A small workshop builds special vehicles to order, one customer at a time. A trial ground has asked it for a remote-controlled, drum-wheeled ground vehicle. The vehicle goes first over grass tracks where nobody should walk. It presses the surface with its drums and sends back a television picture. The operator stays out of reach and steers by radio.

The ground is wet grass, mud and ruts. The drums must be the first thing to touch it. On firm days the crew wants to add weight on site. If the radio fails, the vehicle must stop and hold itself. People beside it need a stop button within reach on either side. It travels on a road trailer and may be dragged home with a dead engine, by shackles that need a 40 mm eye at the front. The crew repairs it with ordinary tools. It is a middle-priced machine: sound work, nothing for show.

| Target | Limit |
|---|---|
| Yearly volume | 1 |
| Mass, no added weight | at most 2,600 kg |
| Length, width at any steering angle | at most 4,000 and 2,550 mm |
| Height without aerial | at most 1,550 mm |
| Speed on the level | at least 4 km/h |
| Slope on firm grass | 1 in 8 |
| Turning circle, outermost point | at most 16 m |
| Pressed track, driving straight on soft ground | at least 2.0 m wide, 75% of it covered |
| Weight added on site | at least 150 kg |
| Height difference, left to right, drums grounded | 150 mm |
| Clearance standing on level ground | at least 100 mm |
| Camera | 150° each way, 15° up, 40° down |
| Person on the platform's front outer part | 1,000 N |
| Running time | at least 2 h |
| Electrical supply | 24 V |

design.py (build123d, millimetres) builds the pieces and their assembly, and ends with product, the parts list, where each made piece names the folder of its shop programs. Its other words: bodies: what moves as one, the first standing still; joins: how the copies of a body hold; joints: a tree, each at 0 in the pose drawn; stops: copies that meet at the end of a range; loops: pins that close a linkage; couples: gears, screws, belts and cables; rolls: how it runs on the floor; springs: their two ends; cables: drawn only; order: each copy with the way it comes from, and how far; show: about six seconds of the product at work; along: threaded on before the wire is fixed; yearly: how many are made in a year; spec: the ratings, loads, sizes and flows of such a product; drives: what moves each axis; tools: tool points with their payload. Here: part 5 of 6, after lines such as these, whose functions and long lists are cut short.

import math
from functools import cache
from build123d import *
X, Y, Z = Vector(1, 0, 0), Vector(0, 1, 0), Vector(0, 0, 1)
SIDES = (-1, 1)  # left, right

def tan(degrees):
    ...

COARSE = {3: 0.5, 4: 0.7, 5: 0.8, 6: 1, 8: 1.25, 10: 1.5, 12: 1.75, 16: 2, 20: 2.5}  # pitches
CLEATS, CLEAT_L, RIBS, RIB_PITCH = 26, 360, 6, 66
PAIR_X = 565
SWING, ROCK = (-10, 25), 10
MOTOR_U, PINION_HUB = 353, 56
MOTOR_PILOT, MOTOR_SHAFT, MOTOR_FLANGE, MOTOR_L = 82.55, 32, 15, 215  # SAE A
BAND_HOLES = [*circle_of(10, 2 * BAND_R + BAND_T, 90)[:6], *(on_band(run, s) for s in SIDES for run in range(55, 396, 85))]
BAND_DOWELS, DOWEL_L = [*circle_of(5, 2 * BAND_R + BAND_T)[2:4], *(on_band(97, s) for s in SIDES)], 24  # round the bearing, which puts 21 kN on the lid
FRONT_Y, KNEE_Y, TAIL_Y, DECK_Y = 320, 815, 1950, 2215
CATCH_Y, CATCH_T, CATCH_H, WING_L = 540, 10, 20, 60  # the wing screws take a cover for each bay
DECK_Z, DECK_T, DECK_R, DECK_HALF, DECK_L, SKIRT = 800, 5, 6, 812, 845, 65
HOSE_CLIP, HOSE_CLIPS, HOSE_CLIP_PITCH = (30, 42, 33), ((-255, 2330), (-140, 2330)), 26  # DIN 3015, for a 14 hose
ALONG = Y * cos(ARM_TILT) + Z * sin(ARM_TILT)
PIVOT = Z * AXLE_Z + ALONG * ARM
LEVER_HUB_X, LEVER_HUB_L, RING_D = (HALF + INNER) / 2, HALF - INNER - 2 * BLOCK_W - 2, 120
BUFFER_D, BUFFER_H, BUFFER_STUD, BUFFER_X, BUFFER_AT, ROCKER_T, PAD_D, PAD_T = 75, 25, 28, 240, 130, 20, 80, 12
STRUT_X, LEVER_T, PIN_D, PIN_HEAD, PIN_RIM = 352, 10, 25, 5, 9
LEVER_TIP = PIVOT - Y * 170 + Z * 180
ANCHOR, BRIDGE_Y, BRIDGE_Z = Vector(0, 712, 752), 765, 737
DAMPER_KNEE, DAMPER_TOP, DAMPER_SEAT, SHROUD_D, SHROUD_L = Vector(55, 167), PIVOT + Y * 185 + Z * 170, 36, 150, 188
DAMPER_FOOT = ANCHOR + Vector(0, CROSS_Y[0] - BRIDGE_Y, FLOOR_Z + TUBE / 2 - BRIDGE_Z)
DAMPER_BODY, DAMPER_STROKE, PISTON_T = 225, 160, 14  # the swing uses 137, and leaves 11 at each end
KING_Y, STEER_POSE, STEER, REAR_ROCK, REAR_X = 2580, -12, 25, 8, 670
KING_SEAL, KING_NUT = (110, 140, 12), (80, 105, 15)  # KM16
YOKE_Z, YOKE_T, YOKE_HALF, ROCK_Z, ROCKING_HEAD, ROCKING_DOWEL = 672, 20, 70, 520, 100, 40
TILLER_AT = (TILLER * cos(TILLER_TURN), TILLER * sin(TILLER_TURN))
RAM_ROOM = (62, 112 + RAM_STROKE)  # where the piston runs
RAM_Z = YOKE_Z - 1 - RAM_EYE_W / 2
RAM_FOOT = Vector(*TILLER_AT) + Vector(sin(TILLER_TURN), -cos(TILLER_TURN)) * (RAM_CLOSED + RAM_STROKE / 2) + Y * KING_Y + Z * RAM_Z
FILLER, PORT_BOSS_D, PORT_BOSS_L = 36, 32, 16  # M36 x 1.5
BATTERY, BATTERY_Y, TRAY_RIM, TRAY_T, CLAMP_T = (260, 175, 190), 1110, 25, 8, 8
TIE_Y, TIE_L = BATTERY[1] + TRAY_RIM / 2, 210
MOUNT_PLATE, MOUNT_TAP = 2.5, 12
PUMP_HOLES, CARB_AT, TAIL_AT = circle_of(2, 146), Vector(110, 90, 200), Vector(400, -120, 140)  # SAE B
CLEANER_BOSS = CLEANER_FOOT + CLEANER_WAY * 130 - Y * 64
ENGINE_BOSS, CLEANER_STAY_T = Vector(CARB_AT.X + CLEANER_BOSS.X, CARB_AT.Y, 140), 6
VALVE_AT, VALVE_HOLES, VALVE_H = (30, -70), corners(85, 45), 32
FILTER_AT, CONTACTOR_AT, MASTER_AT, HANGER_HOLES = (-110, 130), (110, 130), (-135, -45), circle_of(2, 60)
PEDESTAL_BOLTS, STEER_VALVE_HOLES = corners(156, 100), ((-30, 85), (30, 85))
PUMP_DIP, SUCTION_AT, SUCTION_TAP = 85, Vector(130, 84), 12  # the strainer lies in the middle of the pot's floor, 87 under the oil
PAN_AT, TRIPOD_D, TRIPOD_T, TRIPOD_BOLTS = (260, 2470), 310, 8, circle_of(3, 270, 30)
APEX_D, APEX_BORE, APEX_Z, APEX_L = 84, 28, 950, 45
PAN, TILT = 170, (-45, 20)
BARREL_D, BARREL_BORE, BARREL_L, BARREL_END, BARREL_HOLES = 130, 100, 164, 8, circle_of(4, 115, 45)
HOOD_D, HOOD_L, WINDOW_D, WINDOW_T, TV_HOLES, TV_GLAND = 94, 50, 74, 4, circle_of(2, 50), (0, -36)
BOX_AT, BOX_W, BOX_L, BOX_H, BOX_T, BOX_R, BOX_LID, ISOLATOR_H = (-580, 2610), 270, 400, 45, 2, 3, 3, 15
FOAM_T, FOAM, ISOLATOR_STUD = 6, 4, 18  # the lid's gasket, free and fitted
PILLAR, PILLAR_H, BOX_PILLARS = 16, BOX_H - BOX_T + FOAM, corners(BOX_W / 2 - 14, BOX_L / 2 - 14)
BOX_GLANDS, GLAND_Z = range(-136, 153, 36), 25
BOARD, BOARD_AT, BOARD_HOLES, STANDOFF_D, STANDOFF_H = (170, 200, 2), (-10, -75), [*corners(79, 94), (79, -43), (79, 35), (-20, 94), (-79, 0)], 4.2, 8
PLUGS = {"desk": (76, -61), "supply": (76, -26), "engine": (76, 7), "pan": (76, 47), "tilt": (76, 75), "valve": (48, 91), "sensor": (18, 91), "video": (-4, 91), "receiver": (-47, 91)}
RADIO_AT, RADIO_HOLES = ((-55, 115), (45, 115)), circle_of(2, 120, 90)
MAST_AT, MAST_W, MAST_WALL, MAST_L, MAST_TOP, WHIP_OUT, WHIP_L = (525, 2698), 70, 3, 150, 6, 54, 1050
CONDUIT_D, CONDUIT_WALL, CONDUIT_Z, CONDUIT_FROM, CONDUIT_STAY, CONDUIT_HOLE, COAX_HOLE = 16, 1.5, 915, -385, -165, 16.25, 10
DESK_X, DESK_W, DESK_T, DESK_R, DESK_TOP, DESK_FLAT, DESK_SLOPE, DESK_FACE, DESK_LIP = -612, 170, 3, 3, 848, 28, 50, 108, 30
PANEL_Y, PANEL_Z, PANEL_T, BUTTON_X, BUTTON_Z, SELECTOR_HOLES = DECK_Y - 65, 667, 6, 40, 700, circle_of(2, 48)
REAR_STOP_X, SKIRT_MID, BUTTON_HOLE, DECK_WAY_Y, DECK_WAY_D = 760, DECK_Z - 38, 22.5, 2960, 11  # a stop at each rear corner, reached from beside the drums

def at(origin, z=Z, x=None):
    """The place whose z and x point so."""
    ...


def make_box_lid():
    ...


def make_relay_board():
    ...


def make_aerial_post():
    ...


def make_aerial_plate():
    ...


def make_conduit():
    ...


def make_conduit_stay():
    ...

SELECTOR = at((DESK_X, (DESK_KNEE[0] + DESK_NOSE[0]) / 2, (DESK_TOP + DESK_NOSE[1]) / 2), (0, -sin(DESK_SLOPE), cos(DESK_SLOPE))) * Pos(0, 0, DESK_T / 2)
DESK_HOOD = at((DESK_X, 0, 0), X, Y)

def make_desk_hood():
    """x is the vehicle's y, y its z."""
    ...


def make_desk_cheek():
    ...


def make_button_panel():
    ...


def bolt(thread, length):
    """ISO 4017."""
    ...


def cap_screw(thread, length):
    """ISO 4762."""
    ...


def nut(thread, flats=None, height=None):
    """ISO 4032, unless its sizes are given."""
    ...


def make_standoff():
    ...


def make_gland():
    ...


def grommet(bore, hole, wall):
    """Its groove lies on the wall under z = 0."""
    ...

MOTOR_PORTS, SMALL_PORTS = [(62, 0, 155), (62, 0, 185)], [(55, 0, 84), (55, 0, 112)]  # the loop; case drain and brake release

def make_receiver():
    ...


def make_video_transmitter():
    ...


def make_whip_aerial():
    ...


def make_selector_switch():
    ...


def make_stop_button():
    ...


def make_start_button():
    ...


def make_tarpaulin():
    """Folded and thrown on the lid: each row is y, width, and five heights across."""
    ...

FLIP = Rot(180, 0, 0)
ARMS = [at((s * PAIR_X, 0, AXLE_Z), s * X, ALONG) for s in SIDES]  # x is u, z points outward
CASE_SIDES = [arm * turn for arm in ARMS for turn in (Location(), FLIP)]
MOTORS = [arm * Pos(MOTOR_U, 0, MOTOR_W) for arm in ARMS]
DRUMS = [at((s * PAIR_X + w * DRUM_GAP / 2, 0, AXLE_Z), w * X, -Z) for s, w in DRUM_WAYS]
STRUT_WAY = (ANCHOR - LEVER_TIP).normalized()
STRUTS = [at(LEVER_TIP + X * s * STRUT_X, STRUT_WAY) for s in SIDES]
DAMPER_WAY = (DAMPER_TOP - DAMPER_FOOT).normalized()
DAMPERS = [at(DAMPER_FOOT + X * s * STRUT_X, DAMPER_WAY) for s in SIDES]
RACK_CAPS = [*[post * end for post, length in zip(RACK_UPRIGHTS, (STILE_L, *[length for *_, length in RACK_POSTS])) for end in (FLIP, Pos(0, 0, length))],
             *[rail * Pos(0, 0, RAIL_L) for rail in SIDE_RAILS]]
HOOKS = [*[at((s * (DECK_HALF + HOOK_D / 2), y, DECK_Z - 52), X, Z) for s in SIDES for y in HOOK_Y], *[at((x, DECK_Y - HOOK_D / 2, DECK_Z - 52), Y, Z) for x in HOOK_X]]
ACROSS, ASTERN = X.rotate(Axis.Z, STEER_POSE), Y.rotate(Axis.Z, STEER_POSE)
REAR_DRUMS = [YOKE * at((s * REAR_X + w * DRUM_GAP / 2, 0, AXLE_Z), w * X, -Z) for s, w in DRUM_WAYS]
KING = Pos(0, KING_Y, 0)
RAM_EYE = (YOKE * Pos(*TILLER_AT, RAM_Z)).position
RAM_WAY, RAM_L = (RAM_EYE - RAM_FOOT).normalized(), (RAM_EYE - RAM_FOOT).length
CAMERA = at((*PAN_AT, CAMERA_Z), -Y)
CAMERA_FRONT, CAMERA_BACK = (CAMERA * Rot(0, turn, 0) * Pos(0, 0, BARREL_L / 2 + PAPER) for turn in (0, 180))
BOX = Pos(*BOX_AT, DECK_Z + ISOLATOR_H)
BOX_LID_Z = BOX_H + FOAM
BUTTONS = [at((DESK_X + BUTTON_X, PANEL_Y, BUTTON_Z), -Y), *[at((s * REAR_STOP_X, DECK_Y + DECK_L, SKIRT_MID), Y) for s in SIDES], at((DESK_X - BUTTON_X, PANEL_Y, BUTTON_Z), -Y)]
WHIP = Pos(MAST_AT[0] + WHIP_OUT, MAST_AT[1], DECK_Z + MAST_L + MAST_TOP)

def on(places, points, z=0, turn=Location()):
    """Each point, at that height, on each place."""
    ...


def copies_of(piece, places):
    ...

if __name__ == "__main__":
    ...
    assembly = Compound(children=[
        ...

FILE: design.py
        BOX * Pos(0, 0, BOX_LID_Z) * make_box_lid(),  # Box lid-1
        *copies_of(bolt(6, 12), on([BOX], BOX_PILLARS, BOX_LID_Z + BOX_LID)),  # Box bolt
        *copies_of(make_standoff(), on([BOX * Pos(BOARD_AT)], BOARD_HOLES)),  # Standoff
        BOX * Pos(*BOARD_AT, STANDOFF_H) * make_relay_board(),  # Relay board-1
        *copies_of(cap_screw(3, 6), on([BOX * Pos(BOARD_AT)], BOARD_HOLES, STANDOFF_H + BOARD[2])),  # Board screw
        BOX * Pos(*RADIO_AT[0], BOX_T) * make_receiver(),  # Receiver-1
        BOX * Pos(*RADIO_AT[1], BOX_T) * make_video_transmitter(),  # Video transmitter-1
        *copies_of(cap_screw(4, 10), on([BOX * Pos(centre) for centre in RADIO_AT], RADIO_HOLES, BOX_T + 2)),  # Radio screw
        *copies_of(nut(4), on([BOX * Pos(centre) for centre in RADIO_AT], RADIO_HOLES, 0, FLIP)),  # Radio nut
        *copies_of(make_gland(), [BOX * at((BOX_W / 2, y, GLAND_Z), X) for y in BOX_GLANDS] + [CAMERA_BACK * Pos(*TV_GLAND, BARREL_END)]),  # Gland
        *copies_of(nut(16, 22, 5), [BOX * at((BOX_W / 2 - BOX_T, y, GLAND_Z), -X) for y in BOX_GLANDS]),  # Gland nut
        BOX * Pos(0, 0, BOX_LID_Z + BOX_LID) * make_tarpaulin(),  # Tarpaulin-1
        Pos(*MAST_AT, DECK_Z) * make_aerial_post(),  # Aerial post-1
        Pos(*MAST_AT, DECK_Z + MAST_L) * make_aerial_plate(),  # Aerial plate-1
        at((MAST_AT[0] + MAST_W / 2, MAST_AT[1], CONDUIT_Z), X) * grommet(5.5, COAX_HOLE, MAST_WALL),  # Grommet-1
        WHIP * make_whip_aerial(),  # Whip aerial-1
        WHIP * Pos(0, 0, -MAST_TOP) * FLIP * nut(16, height=8),  # Aerial nut-1
        at((CONDUIT_FROM, MAST_AT[1], CONDUIT_Z), X) * make_conduit(),  # Conduit-1
        at((CONDUIT_STAY, MAST_AT[1], DECK_Z), X) * make_conduit_stay(),  # Conduit stay-1
        DESK_HOOD * make_desk_hood(),  # Desk hood-1
        *copies_of(make_desk_cheek(), [at((DESK_X + s * (DESK_W + DESK_T) / 2 - DESK_T / 2, 0, 0), X) for s in SIDES]),  # Desk cheek
        at((DESK_X, PANEL_Y + PANEL_T, 0), -Y) * make_button_panel(),  # Button panel-1
        SELECTOR * make_selector_switch(),  # Selector switch-1
        *copies_of(cap_screw(3, 6), on([SELECTOR], SELECTOR_HOLES, 3)),  # Selector screw
        *copies_of(make_stop_button(), BUTTONS[:3]),  # Stop button
        BUTTONS[3] * make_start_button(),  # Start button-1
        *copies_of(nut(22, 27, 3), [button * Pos(0, 0, -wall) * FLIP for button, wall in zip(BUTTONS, (PANEL_T, DECK_T, DECK_T, PANEL_T))]),  # Button nut
    ])


# ---------------------------------------------------------------- the product

PAINT, STEEL, BLACK = "#62665c paint", "steel", "black plastic"
S235, S355, AL = "mild steel S235", "structural steel S355", "aluminium 6061-T6"


def made(material, finish, names):
    return {name: {"folder": name.lower().replace(" ", "_"), "material": material, "finish": finish} for name in names.split(", ")}


def standard(size, names):
    return {name: {"bought": size} for name in names.split(", ")}


def unit(name, material, finish, grams, *threads, **words):
    return {"bought": name, "material": material, "finish": finish, "grams": grams, **({"threads": list(threads)} if threads else {}), **words}


def thread(male, d, start, end, pitch=None):
    return {"male": male, "d": d, "pitch": pitch or COARSE[d], "from": xyz(start), "to": xyz(end)}


def stud(d, length, pitch=None):
    return thread(True, d, (0, 0, 0), (0, 0, -length), pitch)


def xyz(point):
    return [round(v, 4) + 0 for v in Vector(point)]


def named(name, *numbers):
    return [f"{name}-{n}" for n in numbers or (1,)]


def lot(name, count, which=0):
    """The copies of a piece in lots of so many: the first lot, or a later one."""
    return named(name, *range(which * count + 1, (which + 1) * count + 1))


def each(names, number=1):
    return [f"{name}-{number}" for name in names.split(", ")]


def join(kind, first, second):
    """Each of the first copies to each of the second."""
    return [[a, b, kind] for a in first for b in second]


def weld(first, second):
    return join("weld", first, second)


def pairs(kind, first, second):
    return [[a, b, kind] for a, b in zip(first, second)]


def put(copies, way=None, travel=60):
    return {"put": copies, **({"from": xyz(way), "travel": travel} if way else {})}


def thread_in(copies, *moves):
    """A way in of several straight moves, from the place outward."""
    return {"put": copies, "path": [xyz(move) for move in moves]}


def group(name, *steps):
    return {"group": name, "steps": list(steps)}


def way_of(place, local=Z):
    return (place * Pos(local)).position - place.position


TAPER_30214, TAPER_30216, BALL_6212 = "taper roller bearing 30214, 70 x 125 x 26.25", "taper roller bearing 30216, 80 x 140 x 28.25", "ball bearing 6212-2RS, 60 x 110 x 22"
ORBIT_MOTOR = "hydraulic orbit motor 160 cm3 with spring-applied brake and case drain, SAE A, 300 N m at 140 bar, 145 rpm"
DAMPER = f"shrouded coil-over damper, {DAMPER_STROKE} stroke, 261 closed, eyes for 25 mm pins; its spring gives 3.4 kN as fitted and 170 N/mm, and a helper spring keeps it seated in droop"
ENGINE_MOUNT = "engine mount bobbin 50 x 50, tapped M10 x 12 at both ends"
RAM = "double-acting hydraulic cylinder for 250 bar, bore 63, rod 35, stroke 170, with 30 mm ball eyes"
WORM_MOTOR = "worm gear motor 24 V 20 W, self-locking, 15 N m, 2.5 rpm, with limit switches"
SENSOR = "rotary position sensor 5 kohm, sealed, 6 mm shaft"
TAPER_PLUG = "taper screw plug DIN906 M16x1.5, steel, hexagon socket 8"
WRAP = "woven glass-fibre exhaust wrap 50 x 2 for 750 C, two layers, with stainless ties"

pieces = {
    **made(S235, PAINT, "Bottom rail, Top rail, Corner post, Post, Bottom cross member, Top cross member, Sloping rail, Front post, Strut bridge, Apron, Apron lip, Hoop, Glacis plate"),
    **made(S235, PAINT, "Nose cross member, Nose beam, Hitch plate, Hitch bar, Side plate, Bulkhead, Deck, Lashing hook, Belly plate, Side flap, Flap strap, Rail bush, Rack cap"),
    **made(S235, PAINT, "Rack tube, Rack post, Rack tie, Side rail, Guard socket, Guard post, Guard low post, Guard long rod, Guard side rod, Guard slant rail, Guard middle bar, Guard low bar, Guard bow"),
    **made(S235, PAINT, "Drum shell, Inner disc, Outer disc, Rear disc, Cleat, Ring rib, Core tube, Grass guard, Drum cover, Sleeve cap, Spring sleeve, Spring can, Can cap"),
    **made(S235, PAINT, "Kingpin cap, Beam cap, Step stay, Toe plate, Tank floor, Oil tank half, Fuel tank half, Tank top, Filler neck, Port boss, Heat shield, Battery clamp, Cleaner stay, Valve shelf"),
    **made(S235, PAINT, "Tail pipe, Pipe nozzle, Pipe stay, Pedestal, Tripod base, Tripod leg, Tripod head, Pan column, Camera fork, Fork cheek, Aerial post, Aerial plate, Conduit, Conduit stay, Desk hood, Desk cheek, Button panel"),
    **made(S355, PAINT, "Outer shelf, Inner shelf, Anchor lug, Towing eye, Ram lug, Kingpin housing, Drum hub, Rear hub, Case back, Case band, Case lid, Pivot boss"),
    **made("alloy steel 42CrMo4", PAINT, "Trunnion, Swing shaft"),  # quenched and tempered bar, welded at 250 C; both weldments are stress relieved before they are faced and bored
    **made(S355, PAINT, "Pivot block, Lever hub, Spring lever, Stop rocker, Strut eye, Kingpin, Yoke plate, Yoke cheek, Tiller lug, Stop bar, Rear beam, Beam gusset, Leg plate, Axle boss, End washer"),
    **made(S355, PAINT, "Spine, Deck bearer, Spine tie, Ram beam, Rock fork, Rock lug, Leg web, Step bar"),
    **made(S235, PAINT, "Post web, Rail cap, Nose middle beam, Nose cheek, Eye flange, Deck corner, Rack stile, Drain boss, Oil tank top, Filler pipe, Side shield"),
    **made(S355, PAINT, "Left inner shelf, Ram gusset, Kingpin seat, Motor plate, Stop pad"),
    **made("steel C45", PAINT, "Bearing carrier"),
    **made("steel C45", STEEL, "Rear axle, Bearing spacer, Boss spacer, Wheel spacer"),
    **made("alloy steel 42CrMo4", STEEL, "Live axle, Seal collar, Rocking pin, Strut pin, Ram pin, Anchor pin"),
    **made("stainless steel 303", "stainless steel", "Tilt pin"),
    **made("phosphor bronze", "bronze", "Bush"),
    **made("spring steel", STEEL, "Outer spring, Inner spring"),
    **made("aluminium A356", PAINT, "Oil pot, Pot lid"),
    **made(AL, PAINT, "Camera barrel, Lens hood, Camera back"),
    **made(AL, "aluminium", "Box pillar"),
    **made("aluminium 5052-H32", PAINT, "Control box, Box corner, Box lid"),
    **made("rubber NBR", "black rubber", "Cover gasket, Pot gasket, Pump gasket"),
    **made("foam", "black rubber", "Box gasket"),
    **made("card", "#6b5b3e paper", "Plate gasket, Motor gasket, Cap gasket, Barrel gasket"),  # oil-proof gasket paper
    # Screws without a lock nut or lock washer are set with thread locker, which also seals those that reach oil.
    **made("FR4", "green", "Relay board"),
    **standard("ISO4017 M6x10", "Socket screw"),
    **standard("ISO4017 M6x12", "Box bolt"),
    **standard("ISO4017 M6x16", "Hanger bolt"),
    **standard("ISO4017 M6x40", "Hose clip bolt"),
    **standard("ISO4017 M6x60", "Gearmotor bolt"),
    **standard("ISO4017 M8x12", "Tank bolt, Cooler bolt, Earth bolt"),
    **standard("ISO4017 M8x16", "Cover bolt, Pot bolt, Steering valve bolt"),
    **standard("ISO4017 M8x20", "Pedestal bolt"),
    **standard("ISO4017 M8x25", "Lid bolt, Pot lid bolt, Steering pump bolt, Tripod bolt"),
    **standard("ISO4017 M8x40", "Flap bolt, Valve bolt"),
    **standard("ISO4017 M10x20", "Mount bolt, Cleaner bolt"),
    **standard("ISO4017 M10x25", "Carrier bolt, Belly bolt, Shelf bolt"),
    **standard("ISO4017 M12x25", "Hitch bolt"),
    **standard("ISO4017 M12x30", "Motor bolt, Plate bolt, Housing bolt"),
    **standard("ISO4017 M12x35", "Pump bolt, Stop bar bolt"),
    **standard("ISO4017 M16x50", "Block bolt"),
    **standard("ISO4017 M20x45", "End bolt"),
    **standard("ISO4762 M3x6", "Board screw, Selector screw"),
    **standard("ISO4762 M4x10", "Radio screw"),
    **standard("ISO4762 M5x10", "Sensor screw"),
    **standard("ISO4762 M5x16", "Kingpin cap screw, Barrel screw"),
    **standard("ISO4762 M5x20", "TV screw"),
    **standard("ISO4026 M6x8", "Pinion set screw"),
    **standard("ISO7089 M12", "Plate washer"),
    **standard("ISO4032 M4", "Radio nut"),
    **standard("ISO4032 M10", "Catch nut"),
    **standard("ISO4035 M16x1.5", "Aerial nut"),
    **standard("ISO7040 M6", "Isolator nut"),
    **standard("ISO7040 M8", "Flap nut, Deck nut, Tie nut"),
    **standard(f"ROD M8x{TIE_L}", "Tie rod"),
    **standard("ISO2338 5x24", "Pan cross pin"),
    **standard("ISO2338 5x36", "Tilt cross pin"),
    **standard("ISO2338 8x24", "Rocking dowel"),
    **standard("STANDOFF M3x8", "Standoff"),
    **standard("BEARING 6005", "Pan bearing outer, Pan bearing inner"),
    **standard("BEARING 6001", "Tilt bearing outer, Tilt bearing inner"),
    "Battery tray": {**made(S235, PAINT, "Battery tray")["Battery tray"], "threads": [thread(False, 8, (0, s * TIE_Y, 0), (0, s * TIE_Y, TRAY_T)) for s in SIDES]},
    "Catch lug": {**made(S235, PAINT, "Catch lug")["Catch lug"], "threads": [thread(False, 10, -Z * CATCH_T / 2, Z * CATCH_T / 2)]},
    "Lid dowel": unit("hardened dowel pin 8 m6 x 24, steel, ISO 8734", "hardened steel, 60 HRC", "ground steel", 9.47),
    "Hub key": unit("parallel key DIN6885 A 18 x 11 x 70, steel C45", "steel C45", STEEL, 103),
    "Lever key": unit("parallel key DIN6885 A 18 x 11 x 180, steel C45", "steel C45", STEEL, 274),
    "Wheel key": unit("key steel DIN6880 22 x 14, cut to 40 with round ends, steel C45", "steel C45", STEEL, 85),
    "Pinion key": unit("parallel key DIN6885 A 10 x 8 x 36, steel C45", "steel C45", STEEL, 21),
    "End lock washer": unit("spring lock washer M20, DIN 127 B, 20.2 x 33.6 x 4", "spring steel", "zinc steel", 15.6),
    "Motor lock washer": unit("spring lock washer M12, DIN 127 B, 12.2 x 21.1 x 2.5", "spring steel", "zinc steel", 4),
    "Mount lock washer": unit("spring lock washer M10, DIN 127 B, 10.2 x 18.1 x 2.2", "spring steel", "zinc steel", 2.6),
    "Strut circlip": unit("shaft circlip DIN 471 25 x 1.2, groove 23.9 x 1.3", "spring steel", "blackened spring steel", 1.9, flexible=True),
    "Ram circlip": unit("shaft circlip DIN 471 30 x 1.5, groove 28.6 x 1.6", "spring steel", "blackened spring steel", 3.3, flexible=True),
    "Kingpin nut": unit("slotted bearing lock nut KM16, M80 x 2, with locking insert", STEEL, STEEL, 400, thread(False, KING_NUT[0], (0, 0, 0), (0, 0, KING_NUT[2]), 2)),
    "Wing screw": unit("wing screw DIN 316 M10 x 60", STEEL, "blackened steel", 65, stud(10, WING_L)),
    "Flap wing screw": unit("wing screw M8 x 40, DIN 316", STEEL, "blackened steel", 33.7, stud(8, 40)),
    "Breather": unit("gearbox breather plug M16 x 1.5 with sintered filter and sealing ring", STEEL, "zinc steel", 45, stud(16, 10, 1.5)),
    "Level plug": unit(TAPER_PLUG, STEEL, "zinc steel", 13, stud(16, 10, 1.5)),
    "Drain plug": unit(TAPER_PLUG, STEEL, "zinc steel", 13, stud(16, 10, 1.5)),
    "Grease nipple": unit("grease nipple M6, DIN 71412 A, straight", STEEL, "zinc steel", 3.1, stud(6, 5.5)),
    "Axle bearing cup": unit(TAPER_30214, "bearing steel 100Cr6", "ground steel", 430),
    "Axle bearing cone": unit(TAPER_30214, "bearing steel 100Cr6", "ground steel", 820),
    "Kingpin bearing cup": unit(TAPER_30216, "bearing steel 100Cr6", "ground steel", 530),
    "Kingpin bearing cone": unit(TAPER_30216, "bearing steel 100Cr6", "ground steel", 1070),
    "Drum bearing outer": unit(BALL_6212, "bearing steel 100Cr6", "ground steel", 510),
    "Drum bearing inner": unit(BALL_6212, "bearing steel 100Cr6", "ground steel", 290),
    "Axle seal": unit("rotary shaft seal 100 x 130 x 12, type AS, nbr", "rubber NBR", "black rubber", 95),
    "Kingpin seal": unit("rotary shaft seal 110 x 140 x 12, type AS, nbr", "rubber NBR", "black rubber", 105),
    "Chain wheel": unit("duplex sprocket 12B-2, 39 teeth, bored 80 with two keyways", "steel C45", STEEL, 7400),
    "Chain pinion": unit("duplex sprocket 12B-2, 13 teeth, hardened, bored 32 with keyway and tapped M6", "steel C45", STEEL, 850, thread(False, 6, X * PINION_HUB / 2, X * MOTOR_SHAFT / 2)),
    "Roller chain": unit("roller chain 12B-2, duplex, 64 pitches", STEEL, "grey steel", 3050),
    "Drive motor": unit(ORBIT_MOTOR, "cast iron", PAINT, 11500),
    "Drive motor shaft": unit(ORBIT_MOTOR, STEEL, STEEL, 700),
    "Damper body": unit(DAMPER, STEEL, PAINT, 6300),
    "Damper rod": unit(DAMPER, STEEL, PAINT, 6200),
    "Buffer": unit("rubber buffer 75 x 25, 80 Shore A, one M12 stud", "rubber NR", "black rubber", 240, stud(12, BUFFER_STUD)),
    "Steering ram": unit(RAM, STEEL, PAINT, 7200),
    "Steering ram rod": unit(RAM, STEEL, "chrome", 4300),
    "Steering sensor": unit(SENSOR, "aluminium", "aluminium", 150),
    "Steering sensor shaft": unit(SENSOR, "stainless steel", "stainless steel", 8),
    "Engine": unit("air-cooled flat twin petrol engine 18 kW with 24 V starter and pilot relay, ignition relay and fuel shut-off valve (energised to run), 40 A alternator, fuel pump, throttle actuator, silencer and SAE B pump drive", "aluminium", "dark grey paint", 95000,
                   *[thread(False, 12, (x, 0, z), (x, 26, z)) for x, z in PUMP_HOLES], thread(False, 10, ENGINE_BOSS, ENGINE_BOSS - Z * 20)),
    "Mount rubber": unit(ENGINE_MOUNT, "rubber CR", "black rubber", 99),
    "Mount plate": unit(ENGINE_MOUNT, STEEL, "zinc steel", 43, thread(False, 10, (0, 0, 0), (0, 0, MOUNT_TAP))),
    "Drive pump": unit("reversible variable piston pump 18 cm3 with charge pump and 24 V solenoids, SAE B, 46 L/min, 140 bar, relief at 175 bar", "cast iron", "dark grey paint", 14000),
    "Air cleaner": unit("engine air cleaner 118 x 260 with 45 mm neck", STEEL, PAINT, 1600, thread(False, 10, CLEANER_BOSS, CLEANER_BOSS + Y * 20)),
    "Cleaner clamp": unit("band clamp 45 x 40 for butted pipes", "stainless steel", "stainless steel", 130),
    "Pipe clamp": unit("exhaust band clamp 32 x 40 for butted pipes", "stainless steel", "stainless steel", 110),
    "Front lagging": unit(WRAP, "fabric", "#77786a fabric", 130),
    "Rear lagging": unit(WRAP, "fabric", "#77786a fabric", 180),
    "Hose clip": unit("pipe clamp DIN 3015 for 14 mm hose, both halves", "PP", BLACK, 30),
    "Oil cooler": unit("air-to-oil cooler 200 x 280 x 50, 3 kW, with a 24 V 60 W fan and thermostat", "aluminium", "black paint", 3800),
    "Valve block": unit("hydraulic manifold with relief and flushing shuttle, leakage gallery, 24 V brake release valve, hand pump for the brakes, hand bypass valve, oil pressure and temperature sensors, G1/2", "aluminium", "dark grey paint", 3200),
    "Oil filter": unit("spin-on hydraulic oil filter 10 micron with head, G1/2", STEEL, "dark grey paint", 1300, *[thread(False, 6, (x, y, 0), (x, y, -12)) for x, y in HANGER_HOLES]),
    "Main contactor": unit("main contactor 24 V 100 A with 100 A and 15 A fuses", "PA6-GF30", BLACK, 700, *[thread(False, 6, (x, y, 0), (x, y, -12)) for x, y in HANGER_HOLES]),
    "Master switch": unit("battery master switch 24 V 250 A with key and an early-break contact for the alternator's field", "PA6-GF30", BLACK, 350, *[thread(False, 6, (x, y, 0), (x, y, -12)) for x, y in HANGER_HOLES]),
    "Earth lug": unit("crimp cable lug 25 mm2 for M8", "copper", "tin", 14),
    "Battery": unit("lead-acid battery 12 V 70 Ah", "PP", BLACK, 18500),
    "Filler cap": unit("vented filler cap M36 x 1.5 with seal", "aluminium", PAINT, 70, stud(36, 10, 1.5)),
    "Dipstick cap": unit("vented filler cap M36 x 1.5 with seal and 200 mm dipstick", "aluminium", PAINT, 85, stud(36, 10, 1.5)),
    "Oil dip tube": unit("tank pick-up tube M16 x 1.5, 535 long, with 13 mm hose tail", "brass", "brass", 290, stud(16, PORT_BOSS_L, 1.5)),
    "Dip tube": unit("tank pick-up tube M16 x 1.5 with 13 mm hose tail", "brass", "brass", 160, stud(16, PORT_BOSS_L, 1.5)),
    "Sight glass": unit("oil sight glass M20 x 1.5", "aluminium", "aluminium", 20, stud(20, 10, 1.5)),
    "Steering pump": unit("gear pump 2.5 cm3 on a 24 V 1.2 kW motor with relay and relief valve, 6.5 L/min, 80 bar", "aluminium", PAINT, 9000, thread(False, 16, -Z * PUMP_DIP, Z * (SUCTION_TAP + 2 - PUMP_DIP), 1.5)),
    "Suction pipe": unit("power pack suction pipe 15 x 1.5 with strainer and swivel union M16 x 1.5", STEEL, "zinc steel", 170, thread(True, 16, (0, 0, 0), -X * SUCTION_TAP, 1.5)),
    "Steering valve": unit("4/3 solenoid valve 24 V 30 W for 250 bar with lock valves, and a 140 bar shock relief and a make-up check on each ram port, G3/8", "cast iron", "dark grey paint", 4200, *[thread(False, 8, (x, 0, 0), (x, 0, 14)) for x, _ in STEER_VALVE_HOLES]),
    "Gearmotor": unit(WORM_MOTOR, "aluminium", "dark grey paint", 1500),
    "Gearmotor shaft": unit(WORM_MOTOR, STEEL, STEEL, 80),
    "TV camera": unit("television camera 24 V 8 W with 25 mm lens", "aluminium", "black paint", 750, *[thread(False, 5, (x, y, 0), (x, y, 10)) for x, y in TV_HOLES]),
    "Window": unit("glass disc 74 x 4", "glass", "clear", 43),
    "Receiver": unit("nine-channel receiver 75 MHz with decoder and watchdog, 5 V", "aluminium", "aluminium", 260),
    "Video transmitter": unit("video transmitter 24 V 15 W with aerial diplexer", "aluminium", "black paint", 380),
    "Isolator": unit("rubber buffer mount 20 x 15 M6, two studs 18 mm", "rubber NR", "black rubber", 20, stud(6, ISOLATOR_STUD), thread(True, 6, (0, 0, ISOLATOR_H), (0, 0, ISOLATOR_H + ISOLATOR_STUD))),
    "Gland": unit("cable gland M16 x 1.5, IP68", "brass", "nickel", 22, stud(16, 8, 1.5)),
    "Gland nut": unit("lock nut M16 x 1.5 for cable glands", "brass", "nickel", 6, thread(False, 16, (0, 0, 0), (0, 0, 5), 1.5)),
    "Grommet": unit("cable grommet 5.5 x 10 for a 3 mm wall", "rubber CR", "black rubber", 1),
    "Deck grommet": unit("cable grommet 6.5 x 11 for a 5 mm wall", "rubber CR", "black rubber", 1),
    "Bulkhead grommet": unit("cable grommet 40 x 50 for an 8 mm wall", "rubber CR", "black rubber", 13),
    "Whip aerial": unit("quarter-wave whip aerial 75 MHz on an insulated spring base, M16 x 1.5", "spring steel", "black paint", 380, stud(16, 14, 1.5)),
    "Selector switch": unit("lever selector switch, off / radio, 24 V 16 A", "bakelite", BLACK, 160),
    "Stop button": unit("emergency stop button M22, latching, 24 V 10 A", "PA6", "red plastic", 60, stud(22, 10, 1.5)),
    "Start button": unit("push button M22, 24 V 6 A", "PA6", BLACK, 45, stud(22, 10, 1.5)),
    "Button nut": unit("thin panel nut M22x1.5, hexagon 27, 3 thick, brass", "brass", "nickel", 6, thread(False, 22, (0, 0, 0), (0, 0, 3), 1.5)),
    "Tarpaulin": unit("folded canvas tarpaulin", "fabric", "#77786a fabric", 2500, prop=True),
}

HANDS = ("left", "right")
REAR_NAMES = [f"rear {hand} {place} drum" for hand in HANDS for place in ("outer", "inner")]


INNER_SHELVES, TANK_LIDS, TANK_HALVES = each("Left inner shelf, Inner shelf"), each("Oil tank top, Tank top"), ("Oil tank half", "Fuel tank half")
TANK_BOSSES, LID_BOLTS = (named("Port boss", 1, 2, 3), named("Port boss", 4, 5)), len(BAND_HOLES) + 1
END_SET, PIN_SET = "End washer, End lock washer, End bolt", "Strut pin, Strut circlip"


def front_drum(k):
    return [*each("Drum shell, Inner disc, Outer disc, Drum hub, Core tube, Grass guard, Cover gasket, Drum cover, Hub key", k + 1), *each(END_SET, k + 1), *lot("Cleat", CLEATS, k), *lot("Cover bolt", 6, k)]


def side_bodies(i):
    hand, n = HANDS[i], i + 1
    return {
        f"{hand} swing": [*each("Pivot boss, Grease nipple, Swing shaft, Rock lug, Lever hub, Stop rocker", n), *lot("Bush", 2, i), *lot("Spring lever", 2, i), *each(END_SET, 7 + i),
                          *lot("Lever key", 2, i), *lot("Stop pad", 2, i), *each(PIN_SET, 4 * i + 3)],
        f"{hand} case": [*each("Case back, Case band, Trunnion, Rock fork, Case lid, Plate gasket, Motor plate, Motor gasket, Drain plug, Breather, Level plug, Roller chain, Drive motor", n),
                         *lot("Lid dowel", len(BAND_DOWELS), i), *lot("Lid bolt", LID_BOLTS, i), *lot("Bearing carrier", 2, i), *lot("Carrier bolt", 12, i), *lot("Axle bearing cup", 2, i),
                         *lot("Axle seal", 2, i), *lot("Plate washer", 4, i), *lot("Plate bolt", 4, i), *lot("Motor lock washer", 4, i), *lot("Motor bolt", 4, i), *each(END_SET, 5 + i)],
        f"{hand} drums": [*each("Live axle, Chain wheel", n), *lot("Wheel key", 2, i), *lot("Wheel spacer", 2, i), *lot("Axle bearing cone", 2, i), *lot("Seal collar", 2, i), *front_drum(2 * i), *front_drum(2 * i + 1)],
        f"{hand} rotor": each("Drive motor shaft, Chain pinion, Pinion key, Pinion set screw", n),
        f"{hand} spring can": [*each("Can cap, Spring can", n), *named("Strut eye", 2 * i + 2)],
        f"{hand} plunger": [*each("Sleeve cap, Spring sleeve", n), *named("Strut eye", 2 * i + 1), *each(PIN_SET, 4 * i + 1)],
        f"{hand} damper": named("Damper body", n),
        f"{hand} damper rod": named("Damper rod", n),
    }


bodies = {
    "chassis": named("Deck"),
    **side_bodies(0),
    **side_bodies(1),
    "yoke": [*each("Kingpin, Kingpin nut, Steering sensor shaft, Yoke plate, Tiller lug, Rocking pin, Rocking dowel, Ram pin, Ram circlip"), *lot("Kingpin bearing cone", 2), *lot("Yoke cheek", 2), *lot("Stop bar", 2),
             *lot("Stop bar bolt", 8), *named("Buffer", 5, 6), *each(END_SET, 13)],
    "rear beam": [*named("Rear beam"), *each("Pivot boss, Grease nipple", 3), *named("Bush", 9, 10), *lot("Leg plate", 4), *lot("Drum bearing inner", 8), *lot("Bearing spacer", 4), *lot("Boss spacer", 4),
                  *[copy for n in (1, 2) for copy in each("Beam cap, Beam gusset, Leg web, Axle boss, Rear axle, Step stay, Step bar, Toe plate", n)], *[copy for n in range(9, 13) for copy in each(END_SET, n)]],
    **{name: [*named("Drum shell", 5 + k), *named("Rear hub", k + 1), *lot("Rear disc", 2, k), *lot("Ring rib", RIBS, k), *lot("Drum bearing outer", 2, k)] for k, name in enumerate(REAR_NAMES)},
    "ram barrel": named("Steering ram"),
    "ram rod": named("Steering ram rod"),
    "camera fork": [*each("Pan column, Pan bearing inner, Pan cross pin, Gearmotor shaft, Camera fork, Fork cheek, Tilt bearing outer"), *named("Gearmotor", 2), *lot("Gearmotor bolt", 3, 1)],
    "camera": [*each("Camera barrel, Lens hood, Window, Camera back, TV camera, Tilt pin, Tilt bearing inner, Tilt cross pin"), *lot("Barrel gasket", 2), *lot("Barrel screw", 8), *lot("TV screw", 2),
               *named("Gland", len(BOX_GLANDS) + 1), *named("Gearmotor shaft", 2)],
}


def side_joins(i):
    """MAG fillet welds, 0.7 of the thinner wall."""
    n, outer, inner = i + 1, 2 * i + 1, 2 * i + 2
    slopes, fronts = lot("Sloping rail", 2, i), lot("Front post", 2, i)
    return [
        # chassis
        *weld(named("Corner post", n), [*named("Bottom cross member"), *each("Bottom rail, Top rail, Outer shelf", n)]),
        *weld(lot("Post", 4, i), each("Bottom rail, Top rail", n)),
        *weld(named("Post", 9 + i), [*each("Bottom cross member, Top cross member"), INNER_SHELVES[i]]),
        *weld(named("Post web", n), [*each("Corner post, Top rail", n), *named("Post", 4 * i + 1)]),
        *weld(named("Top rail", n), [*lot("Top cross member", 2), *named("Sloping rail", outer), *each("Side plate, Deck bearer", n), *named("Guard socket", 8 + i)]),
        *weld(named("Sloping rail", inner), each("Top cross member, Glacis plate")),
        *weld(named("Sloping rail", outer), named("Guard socket", 10 + i)),
        *pairs("weld", slopes, fronts), *pairs("weld", slopes, lot("Catch lug", 2, i)), *pairs("weld", slopes, lot("Rail cap", 2, i)), *pairs("weld", fronts, [*named("Outer shelf", n), INNER_SHELVES[i]]),
        *weld(each("Strut bridge, Hoop", n), slopes), *weld(lot("Anchor lug", 2, i), named("Strut bridge", n)), *weld(lot("Anchor lug", 2, 2 + i), named("Bottom cross member")),
        *weld(lot("Rail bush", 3, i), named("Bottom rail", n)), *weld(lot("Rail bush", 2, 3 + i), named("Top cross member", n)),
        *weld(named("Apron", n), [*fronts, *named("Apron lip", n)]),
        *weld(named("Nose cross member"), [*named("Front post", inner), *named("Nose beam", n)]), *weld(named("Nose beam", n), [*each("Hitch plate, Nose middle beam"), *named("Nose cheek", n)]),
        *weld(named("Side plate", n), named("Post", 4 * i + 3, 4 * i + 4)),
        *weld(named("Bulkhead"), [*named("Post", 4 * i + 4), *named("Spine", n)]), *weld(named("Ram beam"), [*named("Post", 4 * i + 4), *each("Side plate, Ram lug", n)]),
        *weld(named("Spine", n), [*each("Deck bearer, Ram gusset", n), *each("Spine tie, Deck, Kingpin seat")]), *weld(named("Ram gusset", n), named("Ram beam")),
        *weld(named("Deck"), each("Deck bearer, Top rail", n)),  # the front skirt is welded to both, and carries the deck's wing
        *weld(named("Desk cheek", n), each("Deck, Desk hood, Button panel")),
        # guard
        *weld(named("Guard side rod", n), lot("Guard long rod", 2)), *weld(named("Guard bow", n), lot("Guard long rod", 2)),
        *weld(named("Guard slant rail", n), [*each("Guard long rod, Guard low bar, Guard middle bar"), *named("Guard post", 8 + i)]),
        *weld(named("Guard low post", n), named("Guard low bar")),
        # chain case, swing shaft and strut; inside the case, back and band take an oil-tight fillet with a leg of only 5, which clears the chain
        *weld(named("Case back", n), each("Case band, Trunnion", n)), *weld(each("Case band, Rock fork", n), named("Trunnion", n)),
        *join("press", lot("Lid dowel", len(BAND_DOWELS), i), named("Case band", n)),
        *pairs("press", lot("Axle bearing cup", 2, i), lot("Bearing carrier", 2, i)), *pairs("press", lot("Axle seal", 2, i), lot("Bearing carrier", 2, i)),
        *join("press", lot("Axle bearing cone", 2, i), named("Live axle", n)),
        *weld(named("Pivot boss", n), each("Swing shaft, Rock lug", n)), *join("press", lot("Bush", 2, i), named("Pivot boss", n)),
        *pairs("press", lot("Bush", 2, 2 + i), lot("Pivot block", 2, i)),
        *weld(named("Lever hub", n), [*lot("Spring lever", 2, i), *named("Stop rocker", n)]), *weld(lot("Stop pad", 2, i), named("Stop rocker", n)),
        *weld(named("Sleeve cap", n), [*named("Spring sleeve", n), *named("Strut eye", outer)]), *weld(named("Can cap", n), [*named("Spring can", n), *named("Strut eye", inner)]),
        # yoke and rear frame
        *weld(named("Yoke cheek", n), named("Yoke plate")), *join("press", named("Kingpin bearing cup", n), named("Kingpin housing")),
        *weld(named("Rear beam"), [*each("Beam cap, Beam gusset", n), *lot("Leg plate", 2, i)]),
        *weld(named("Beam gusset", n), named("Pivot boss", 3)), *join("press", named("Bush", 9 + i), named("Pivot boss", 3)),
        *weld(lot("Leg plate", 2, i), each("Axle boss, Leg web", n)),
        *weld(named("Step stay", n), [*named("Leg plate", outer), *named("Step bar", n)]), *weld(named("Toe plate", n), named("Step bar", n)),
        # tanks
        *weld(lot(TANK_HALVES[i], 2), [*named("Tank floor", n), TANK_LIDS[i]]), *weld(named(TANK_HALVES[i]), named(TANK_HALVES[i], 2)),
        *weld(TANK_BOSSES[i], [TANK_LIDS[i]]), *weld(named("Drain boss", n), named("Tank floor", n)),
    ]


def drum_joins(k):
    n = k + 1
    return [
        *weld(named("Drum shell", n), [*each("Inner disc, Outer disc", n), *lot("Cleat", CLEATS, k)]),
        *weld(named("Inner disc", n), each("Drum hub, Grass guard", n)), *weld(named("Core tube", n), each("Drum hub, Outer disc", n)),
        *weld(named("Drum shell", 4 + n), [*lot("Rear disc", 2, k), *lot("Ring rib", RIBS, k)]), *weld(named("Rear hub", n), lot("Rear disc", 2, k)),
        *join("press", lot("Drum bearing outer", 2, k), named("Rear hub", n)),
    ]


joins = [
    *side_joins(0), *side_joins(1), *[j for k in range(4) for j in drum_joins(k)],
    *weld(named("Towing eye"), each("Eye flange, Hitch bar")), *weld(named("Nose middle beam"), named("Nose cross member")),
    *pairs("weld", [*lot("Filler neck", 2), *named("Filler pipe")], each("Oil tank top, Filler pipe, Tank top")),
    *weld(named("Deck"), [*lot("Lashing hook", len(HOOKS)), *lot("Guard socket", 7), *lot("Deck corner", 4), *each("Kingpin seat, Aerial post, Conduit stay")]),
    *weld(named("Aerial post"), each("Aerial plate, Conduit")), *weld(named("Conduit"), named("Conduit stay")),
    *weld(named("Corner post"), [*named("Rack stile"), *lot("Side rail", 2)]), *weld(each("Rack stile, Rack post"), lot("Rack tube", 3)), *weld(named("Rack tie"), lot("Rack tube", 2)),
    *weld(lot("Side rail", 2), named("Post", 1, 2)), *weld(named("Pipe stay"), named("Corner post", 2)), *weld(named("Side shield"), named("Post", 5, 6)),
    *pairs("weld", lot("Rack cap", len(RACK_CAPS)), [*named("Rack stile", 1, 1), *named("Rack post", 1, 1), *named("Rack tie", 1, 1), *lot("Side rail", 2)]),
    *weld(lot("Guard post", 4), named("Guard long rod")), *weld(named("Guard post", 5, 6, 7), named("Guard long rod", 2)),
    *weld(named("Kingpin"), named("Yoke plate")), *weld(named("Tiller lug"), named("Yoke cheek")),
    *join("press", named("Kingpin seal"), named("Kingpin housing")), *join("press", named("Kingpin bearing cone"), named("Kingpin")),
    *pairs("press", each("Rocking dowel, Pan cross pin, Tilt cross pin"), each("Yoke cheek, Pan column, Camera barrel")),
    *weld(each("Battery tray, Heat shield"), named("Belly plate")), *weld(named("Pipe nozzle"), named("Tail pipe")), *join("tie", each("Front lagging, Rear lagging"), named("Tail pipe")),
    *join("clamp", named("Cleaner clamp"), each("Air cleaner, Engine")), *join("clamp", named("Pipe clamp"), each("Tail pipe, Engine")),
    *weld(lot("Tripod leg", 3), each("Tripod base, Tripod head")), *weld(each("Pan column, Fork cheek"), named("Camera fork")),
    *pairs("press", each("Pan bearing outer, Pan bearing inner, Tilt bearing inner, Tilt pin"), each("Tripod head, Pan column, Tilt pin, Camera barrel")),
    *join("glue", named("Window"), named("Lens hood")),
    *weld(lot("Box corner", 4), named("Control box")), *join("press", lot("Standoff", len(BOARD_HOLES)), named("Control box")),
    *join("glue", named("Box gasket"), named("Box lid")), *join("rests", named("Tarpaulin"), named("Box lid")),
]


def hinge(name, on, moves, point, axis, *ends, **words):
    return {"name": name, "type": "hinge", "on": on, "moves": moves, "at": xyz(point), "axis": xyz(axis), **({"range": list(ends)} if ends else {}), **words}


def slide(name, on, moves, point, axis, *ends):
    return {**hinge(name, on, moves, point, axis, *(round(end, 1) for end in sorted(ends))), "type": "slide"}


def spread(fixed, moving, swing):
    """How much further an eye on the lever then is from its anchor."""
    return (fixed - PIVOT - (moving - PIVOT).rotate(Axis.X, -swing)).length - (fixed - moving).length


def ram_stroke(steer):
    return ((KING * Rot(0, 0, steer) * Pos(*TILLER_AT, RAM_Z)).position - RAM_FOOT).length - RAM_L


def side_joints(i):
    hand, s = HANDS[i], SIDES[i]
    return [
        # "load": the ground moves the swing and the rocks; the can and the coil-over carry each swing
        hinge(f"{hand} swing", "chassis", f"{hand} swing", PIVOT + X * s * LEVER_HUB_X, -X, *SWING, holds_by="load"),
        hinge(f"{hand} rock", f"{hand} swing", f"{hand} case", PIVOT + X * s * PAIR_X, ALONG, -ROCK, ROCK, holds_by="load"),
        hinge(f"{hand} drive", f"{hand} case", f"{hand} drums", ARMS[i].position, X),
        hinge(f"{hand} motor", f"{hand} case", f"{hand} rotor", MOTORS[i].position, X),
        hinge(f"{hand} strut", "chassis", f"{hand} spring can", ANCHOR + X * s * STRUT_X, X),
        slide(f"{hand} spring", f"{hand} spring can", f"{hand} plunger", STRUTS[i].position, STRUT_WAY, *(-spread(ANCHOR, LEVER_TIP, end) for end in SWING)),
        hinge(f"{hand} damper", "chassis", f"{hand} damper", DAMPERS[i].position, X),
        slide(f"{hand} damping", f"{hand} damper", f"{hand} damper rod", DAMPERS[i].position, DAMPER_WAY, *(spread(DAMPER_FOOT, DAMPER_TOP, end) for end in SWING)),
    ]


joints = [
    *side_joints(0), *side_joints(1),
    hinge("steer", "chassis", "yoke", (0, KING_Y, DECK_Z), Z, -STEER - STEER_POSE, STEER - STEER_POSE),
    hinge("ram swing", "chassis", "ram barrel", RAM_FOOT, Z),
    slide("ram stroke", "ram barrel", "ram rod", RAM_EYE, RAM_WAY, ram_stroke(-STEER), ram_stroke(STEER)),
    hinge("rear rock", "yoke", "rear beam", (0, KING_Y, ROCK_Z), ASTERN, -REAR_ROCK, REAR_ROCK, holds_by="load"),
    *[hinge(name, "rear beam", name, drum.position, ACROSS) for name, drum in zip(REAR_NAMES, REAR_DRUMS)],
    hinge("pan", "chassis", "camera fork", (*PAN_AT, APEX_Z), Z, -PAN, PAN),
    hinge("tilt", "camera fork", "camera", CAMERA.position, -X, *TILT),
]

stops = [
    *[{"joint": f"{hand} swing", "at": end, "between": each("Stop pad, Buffer", 2 * i + n)} for i, hand in enumerate(HANDS) for end, n in zip(SWING, (2, 1))],
    *[{"joint": f"{hand} rock", "at": w * ROCK, "between": each("Rock fork, Rock lug", i + 1)} for i, hand in enumerate(HANDS) for w in SIDES],
    *[{"joint": "rear rock", "at": s * REAR_ROCK, "between": ["Rear beam-1", f"Buffer-{n}"]} for s, n in zip(SIDES, (5, 6))],
]


def cable(d, *corners, finish="black rubber"):
    """A run through corners, each rounded to 3.5 diameters; a corner is a point on the chassis, or a body and a point."""
    held = [(c[0], Vector(c[1])) if isinstance(c, tuple) and isinstance(c[0], str) else ("chassis", Vector(c)) for c in corners]
    ways = [(b[1] - a[1]).normalized() for a, b in zip(held, held[1:])]
    through = [(*held[0], ways[0])]
    for (body, corner), before, after in zip(held[1:], ways, ways[1:]):
        reach = 3.5 * d * tan(before.get_angle(after) / 2)
        through += [(body, corner - before * reach, before), (body, corner + after * reach, after)] if reach > 0.5 else [(body, corner, before)]
    return {"d": d, "finish": finish, "through": [[body, xyz(point), xyz(way)] for body, point, way in [*through, (*held[-1], ways[-1])]]}


def in_box(x, y, z=GLAND_Z):
    return (BOX * Pos(x, y, z)).position


def plug(name, d, dx=0, dy=0):
    """Where a cable lies on its terminal block, or so far from there."""
    return in_box(BOARD_AT[0] + PLUGS[name][0] + dx, BOARD_AT[1] + PLUGS[name][1] + dy, STANDOFF_H + BOARD[2] + d / 2)


def gland(k, x):
    """On the axis of one of the box's glands."""
    return Vector(x, BOX_AT[1] + BOX_GLANDS[k], DECK_Z + ISOLATOR_H + GLAND_Z)


def loom(name, d, k, x):
    """From a terminal block on the board's right edge out through its gland."""
    return [plug(name, d), plug(name, d, 16), gland(k, -466), gland(k, x)]


def motor_hose(i, d, port, lane):
    """From the valve block down behind the front bay, out between two posts, and in a free bow to the motor."""
    s, mouth, z, case = SIDES[i], (MOTORS[i] * Pos(port)).position, 292 + 24 * lane, f"{HANDS[i]} case"
    start, down, top = VALVE_AT[0] + s * (90 - 24 * lane), s * (250 + 40 * lane), 782 + 21 * lane
    return cable(d, (start, 957.5, 789), (start, 892, top), (down, 895, top), (down, 895, z), (s * 545, 895, z), (s * 545, 755, z), (mouth.X, 580, z + 110),
                 (case, mouth + ALONG * 110), (case, mouth))


def to_rear_stop(s):
    """Down through the deck's grommet to the back of the button."""
    x = s * REAR_STOP_X
    return [(x, DECK_WAY_Y, 835), (x, DECK_WAY_Y, SKIRT_MID), (x, DECK_Y + DECK_L - 40, SKIRT_MID)]


def round_column(d, radius, lead_in, lead_out):
    """A turn and a quarter lies loose round the tripod's head, and winds up or opens as the camera pans."""
    first, last = cable(d, *lead_in), cable(d, *lead_out)
    turn = [["chassis" if k < 3 else "camera fork", xyz(Vector(*PAN_AT, 925 + 12 * k) + (-Y * radius).rotate(Axis.Z, 90 * k)), xyz(X.rotate(Axis.Z, 90 * k))] for k in range(6)]
    return {**first, "through": first["through"] + turn + last["through"]}


PALE = "#b8b8b0 rubber"
RAM_PORTS = [at(RAM_FOOT, RAM_WAY, Z) * at((0, 47.5, z), Y) for z in RAM_ROOM]

# Supply rails; the master switch opens the alternator's field and then the batteries' negative lead, and a strap bonds the engine to the chassis
#   24 V, 28.8 on charge: two batteries in series. Starter and 40 A alternator hang on the contactor's battery stud, so no stop parts them from the batteries.
#   24 V, 100 A fuse: the main contactor feeds the steering pump (60 A while it steers).
#   24 V, 15 A fuse: from the battery side of the contactor's fuse block to the relay board, which has its own 10 A fuse and a 33 V 5 kW suppressor diode.
#   24 V safe rail, 7.5 A at most: through the three stop buttons, the selector, the arming relay and the run relay; it feeds the contactor's coil and every output.
#   5 V, 0.5 A: the board's converter (9 to 72 V in), for the receiver and the steering sensor.
# Drivers and inputs, all on the relay board
#   drive motors: the pump's two solenoids (1.2 A) on MOSFETs, by the engine loom and its pump branch;
#   their brakes: the release valve (1.2 A) on a MOSFET of its own, by the valve block branch, live only while a drive is commanded: the vehicle stands braked while it starts, steers or looks round;
#   ignition and fuel shut-off (0.6 A, energised to run): the ignition relay; starter: the start relay, which carries only the engine's pilot relay (0.3 A); throttle: a MOSFET; all by the engine loom;
#   oil pressure and temperature: by the valve block branch to the receiver's watchdog;
#   steering ram: the valve's two solenoids (1.3 A) and the pump's relay on MOSFETs, by the valve loom; steering sensor: by its own cable to the receiver's servo input;
#   pan and tilt motors (2.5 A stalled): a reversing pair of relays each, by their own cables; camera: 24 V and video by one cable to the transmitter;
#   the oil cooler's fan (2.5 A) runs on its own thermostat, from a fused terminal of the engine's harness;
#   stop buttons, selector and start button, by the desk loom: a stop, "off" or the loss of the radio stops the engine, cuts every drive and sets the brakes.
#   Pulling a stop out starts nothing: the start button must pull in the self-holding arming relay again, the decoder then waits for every channel at neutral, and the engine is cranked by radio only.
# Oil and fuel; the hoses of drive and steering are two-wire, for 250 bar
#   drive: pump and both motors form one closed loop through the valve block; the charge pump draws from the oil tank and frees the brakes with 25 bar;
#   each motor's case and the brake valve's return drain freely to the tank, by the block's leakage gallery. Flushed oil and the pump's leakage go back by the filter and the cooler.
#   For towing, the block's bypass is opened and its hand pump frees the brakes.
#   steering: pot, suction pipe, pump, valve, ram and back to the pump's manifold; a blow on a rear drum opens the valve's shock reliefs at 6 to 8.7 kN m.
#   Fuel: tank to the engine's pump, with a return, both behind the heat shield.
# Hoses end on their ports, without their crimped fittings and the ties that hold them to the frame
cables = [
    # hoses
    *[motor_hose(i, 18, port, lane) for i in (0, 1) for lane, port in enumerate(MOTOR_PORTS, 2)],
    *[motor_hose(i, 10, port, lane) for i in (0, 1) for lane, port in enumerate(SMALL_PORTS)],
    cable(13, (-20, 1040, 805), (-20, 1040, 880), (-325, 1160, 880), (-325, 1160, 813)),
    cable(10, (-15, 1406, 520), (-15, 1406, 650), (-5, 1200, 650), (-5, 1200, 738), (-65, 1200, 738)),
    *[cable(18, (s * 56, 1470, 450), (s * 160, 1470, 450), (s * 160, 1410, 720), (s * 90, 1390, 860), (30 + s * 30, 1230, 840), (30 + s * 30, 1150, 788), (30 + s * 30, 1077.5, 788)) for s in SIDES],
    cable(18, (-265, 1220, 813), (-265, 1220, 880), (-240, 1385, 880), (-240, 1385, 420), (-150, 1420, 400), (-56, 1420, 400)),
    cable(13, (30, 1040, 805), (30, 1040, 852), (30, 1137, 852), (30, 1137, 738), (30, 1230, 738), (-65, 1230, 738)),
    cable(13, (-110, 1252.5, 740), (-110, 1299, 740), (-110, 1299, 620), (-385, 1330, 620), (-385, 1425, 620), (-385, 1425, 528)),
    cable(13, (-385, 1565, 528), (-385, 1565, 700), (-385, 1420, 880), (-385, 1220, 880), (-385, 1220, 813)),
    cable(13, (265, 1220, 548), (265, 1220, 600), (212, 1300, 600), (212, 1610, 600), (145, 1610, 600)),
    cable(13, (145, 1640, 605), (212, 1640, 630), (212, 1300, 660), (385, 1220, 660), (385, 1220, 548)),
    cable(14, (229, 2872, 1144), (229, 3010, 1144), (229, 3010, 902), (60, 3010, 902), (60, 2870, 902), (-60, 2870, 902)),
    cable(14, (229, 2872, 1114), (229, 2990, 1114), (229, 2990, 868), (30, 2990, 868), (30, 2870, 868), (-60, 2870, 868)),
    cable(14, (-60, 2830, 868), (-5, 2830, 868), (-5, 2730, 868), (-125, 2675, 809), (-320, 2470, 809), *[(x, HOSE_CLIPS[0][1], DECK_Z + HOSE_CLIP[2] / 2) for x in (-320, -60)],
          (-60, 2140, 825), (-45, 2060, 740), RAM_PORTS[0].position + way_of(RAM_PORTS[0]) * 110, ("ram barrel", RAM_PORTS[0].position + way_of(RAM_PORTS[0]) * 20), ("ram barrel", RAM_PORTS[0].position), finish=PALE),
    cable(14, (-60, 2830, 895), (25, 2830, 895), (25, 2725, 870), (100, 2650, 868), (100, 2500, 868), (40, 2400, 820), (40, 2110, 825), (40, 2110, 690), RAM_PORTS[1].position + way_of(RAM_PORTS[1]) * 110,
          ("ram barrel", RAM_PORTS[1].position + way_of(RAM_PORTS[1]) * 20), ("ram barrel", RAM_PORTS[1].position)),
    # power
    cable(12, (-100, 1022, 436), (-100, 1022, 490), (-100, 1198, 490), (-100, 1198, 436)),
    cable(12, (100, 1198, 436), (100, 1198, 520), (88, 1217.5, 620), (88, 1217.5, 680), finish="red rubber"),
    cable(12, (100, 1022, 436), (100, 1022, 600), (-115, 1042.5, 600), (-115, 1042.5, 697)),
    cable(12, (-155, 1042.5, 697), (-155, 1042.5, 530), (190, 1130, 530), (190, 1585, 503), (125, 1585, 485)),
    cable(4, (65, 1205, 703), (40, 1205, 703), (40, 1085, 690), (-155, 1085, 690), (-155, 1047.5, 705)),
    cable(8, (-120, 1810, 400), (-200, 1810, 400), (-170, 1936.5, 400), (-218, 1936.5, 400)),
    cable(5, (-305, 1495, 368), (-275, 1495, 368), (-230, 1620, 355), (-180, 1620, 355)),
    cable(4, (-175, 1042.5, 725), (-195, 1042.5, 725), (-195, 1100, 690), (-195, 1650, 690), (-70, 1700, 650), (-70, 1745, 650)),
    cable(12, (83, 1217.5, 687), (30, 1217.5, 687), (30, 1217.5, 590), (-140, 1335, 480), (-140, 1335, 355), (-140, 1590, 355), finish="red rubber"),
    cable(10, (137, 1217.5, 687), (215, 1217.5, 687), (215, 1560, 703), (293, 1700, 728), (293, 2060, 728), (422, 2125, 825), (422, 2840, 812), (400, 2840, 1154), (313.7, 2840, 1154)),
    cable(10, (120, 1825, 440), (340, 1860, 440), (340, 1860, 728), (307, 1925, 728), (307, 2045, 728), (436, 2110, 825), (436, 2860, 812), (400, 2860, 1154), (313.7, 2860, 1154)),
    cable(9, *loom("supply", 9, 1, -360), (-360, 2130, 825), (-307, 2040, 728), (-307, 1520, 728), (-307, 1420, 700), (110, 1330, 703), (110, 1247.5, 703), finish=PALE),
    # controls
    cable(8, *loom("desk", 8, 0, -385), (-385, 2300, 812), (DESK_X, 2300, 812), (DESK_X, 2178, 807)),
    cable(4, (DESK_X + 10, 2180, 783), (DESK_X + BUTTON_X, 2183, 750), (DESK_X + BUTTON_X, 2183, BUTTON_Z + 9.5)),
    cable(4, (DESK_X - 10, 2180, 783), (DESK_X - BUTTON_X, 2183, 750), (DESK_X - BUTTON_X, 2183, BUTTON_Z + 9.5)),
    cable(6, (DESK_X - 14, 2176, 803), (DESK_X - 14, 2300, 803), (-REAR_STOP_X, 2340, 803), (-REAR_STOP_X, 2870, 803), *to_rear_stop(-1)),
    cable(6, (DESK_X + 14, 2176, 803), (DESK_X + 14, 2325, 803), (-740, 2370, 803), (-740, 2990, 803), (670, 2990, 803), *to_rear_stop(1)),
    cable(9, *loom("engine", 9, 2, -335), (-335, 2130, 825), (-292, 2040, 728), (-292, 1850, 728), (-125, 1850, 645)),
    cable(6, (-100, 1745, 630), (-100, 1680, 630), (-120, 1455, 630), (-120, 1455, 540), (-75, 1455, 540)),
    cable(6, (75, 1455, 540), (120, 1455, 540), (105, 1147, 560), (105, 1147, 835), (80, 1040, 835), (80, 1040, 805)),
    cable(6, *loom("pan", 6, 3, -200), (-120, 2445, 820), (110, 2445, 820), (160, 2470, 830), (202, 2470, 830)),
    round_column(6, 70, [*loom("tilt", 6, 4, -180), (-110, 2455, 850), (110, 2400, 905), (200, 2400, 918)],
                 [("camera fork", point) for point in ((330, 2500, 987), (320, 2560, 990), (156, 2670, 1020), (156, 2670, 1126), (156, 2610, 1126))]),
    round_column(7, 90, [in_box(80, 66), in_box(95, 66), in_box(112, BOX_GLANDS[5]), gland(5, -160), (-100, 2440, 870), (110, 2380, 905), (200, 2380, 918)],
                 [*[("camera fork", point) for point in ((350, 2500, 987), (350, 2640, 1000), (260, 2670, 1030))], *[("camera", (260, y, 1098)) for y in (2670, 2585)]]),
    cable(5, in_box(80, BOX_GLANDS[6]), gland(6, -402), (-402, MAST_AT[1], CONDUIT_Z), (MAST_AT[0] + WHIP_OUT, MAST_AT[1], CONDUIT_Z), (MAST_AT[0] + WHIP_OUT, MAST_AT[1], DECK_Z + MAST_L + MAST_TOP - 14)),
    cable(5, plug("sensor", 5), in_box(8, 37, 12.5), in_box(31, 37, 5), in_box(106, 37, 5), in_box(106, 85, 5), in_box(106, BOX_GLANDS[7]), gland(7, -260), (-130, KING_Y, 880), (-130, KING_Y, 935), (-28, KING_Y, 935)),
    cable(6, plug("valve", 6), plug("valve", 6, 0, 28), in_box(92, 44, 14), in_box(92, 100, 14), in_box(92, BOX_GLANDS[8]), gland(8, -300), (-260, 3010, 850), (-90, 3010, 885), (-90, 2955, 885)),
    cable(4, (-90, 2745, 885), (-90, 2712, 885), (150, 2712, 885), (287, 2740, 1000), (288, 2750, 1154), (288, 2820, 1154)),
    cable(4, plug("video", 4), plug("video", 4, 0, 64), in_box(10, 80, 12)),
    cable(6, plug("receiver", 6), in_box(-55, 62, 13)),
    cable(3, in_box(-20, 140, 16), in_box(10, 140, 16)),
]


def drum_steps(k):
    n, out = k + 1, way_of(DRUMS[k])
    return group(f"drum {n}", put(named("Drum hub", n)), put(named("Core tube", n), out), put(named("Inner disc", n), -out), put(named("Grass guard", n), -out), put(named("Drum shell", n), out, 400),
                 put(named("Outer disc", n), out), put(lot("Cleat", CLEATS, k), out, 400), put(named("Cover gasket", n), out), put(named("Drum cover", n), out), put(lot("Cover bolt", 6, k), out))


def end_steps(n, way, travel, aside=None):
    """An end washer with its lock washer and bolt; aside: the way that they come in by, where the axis isn't free."""
    return [thread_in([copy], way * travel, *[aside] * bool(aside)) for copy in each(END_SET, n)]


def carrier_steps(k):
    n, out = k + 1, way_of(CASE_SIDES[k])
    return [group(f"carrier {n}", put(named("Bearing carrier", n)), put(named("Axle bearing cup", n), out)), put([f"@carrier {n}"], out, 220), put(lot("Carrier bolt", 6, k), out, 220)]


def cone_steps(k):
    return [put([copy], way_of(CASE_SIDES[k]), 220) for copy in each("Axle bearing cone, Seal collar, Axle seal", k + 1)]
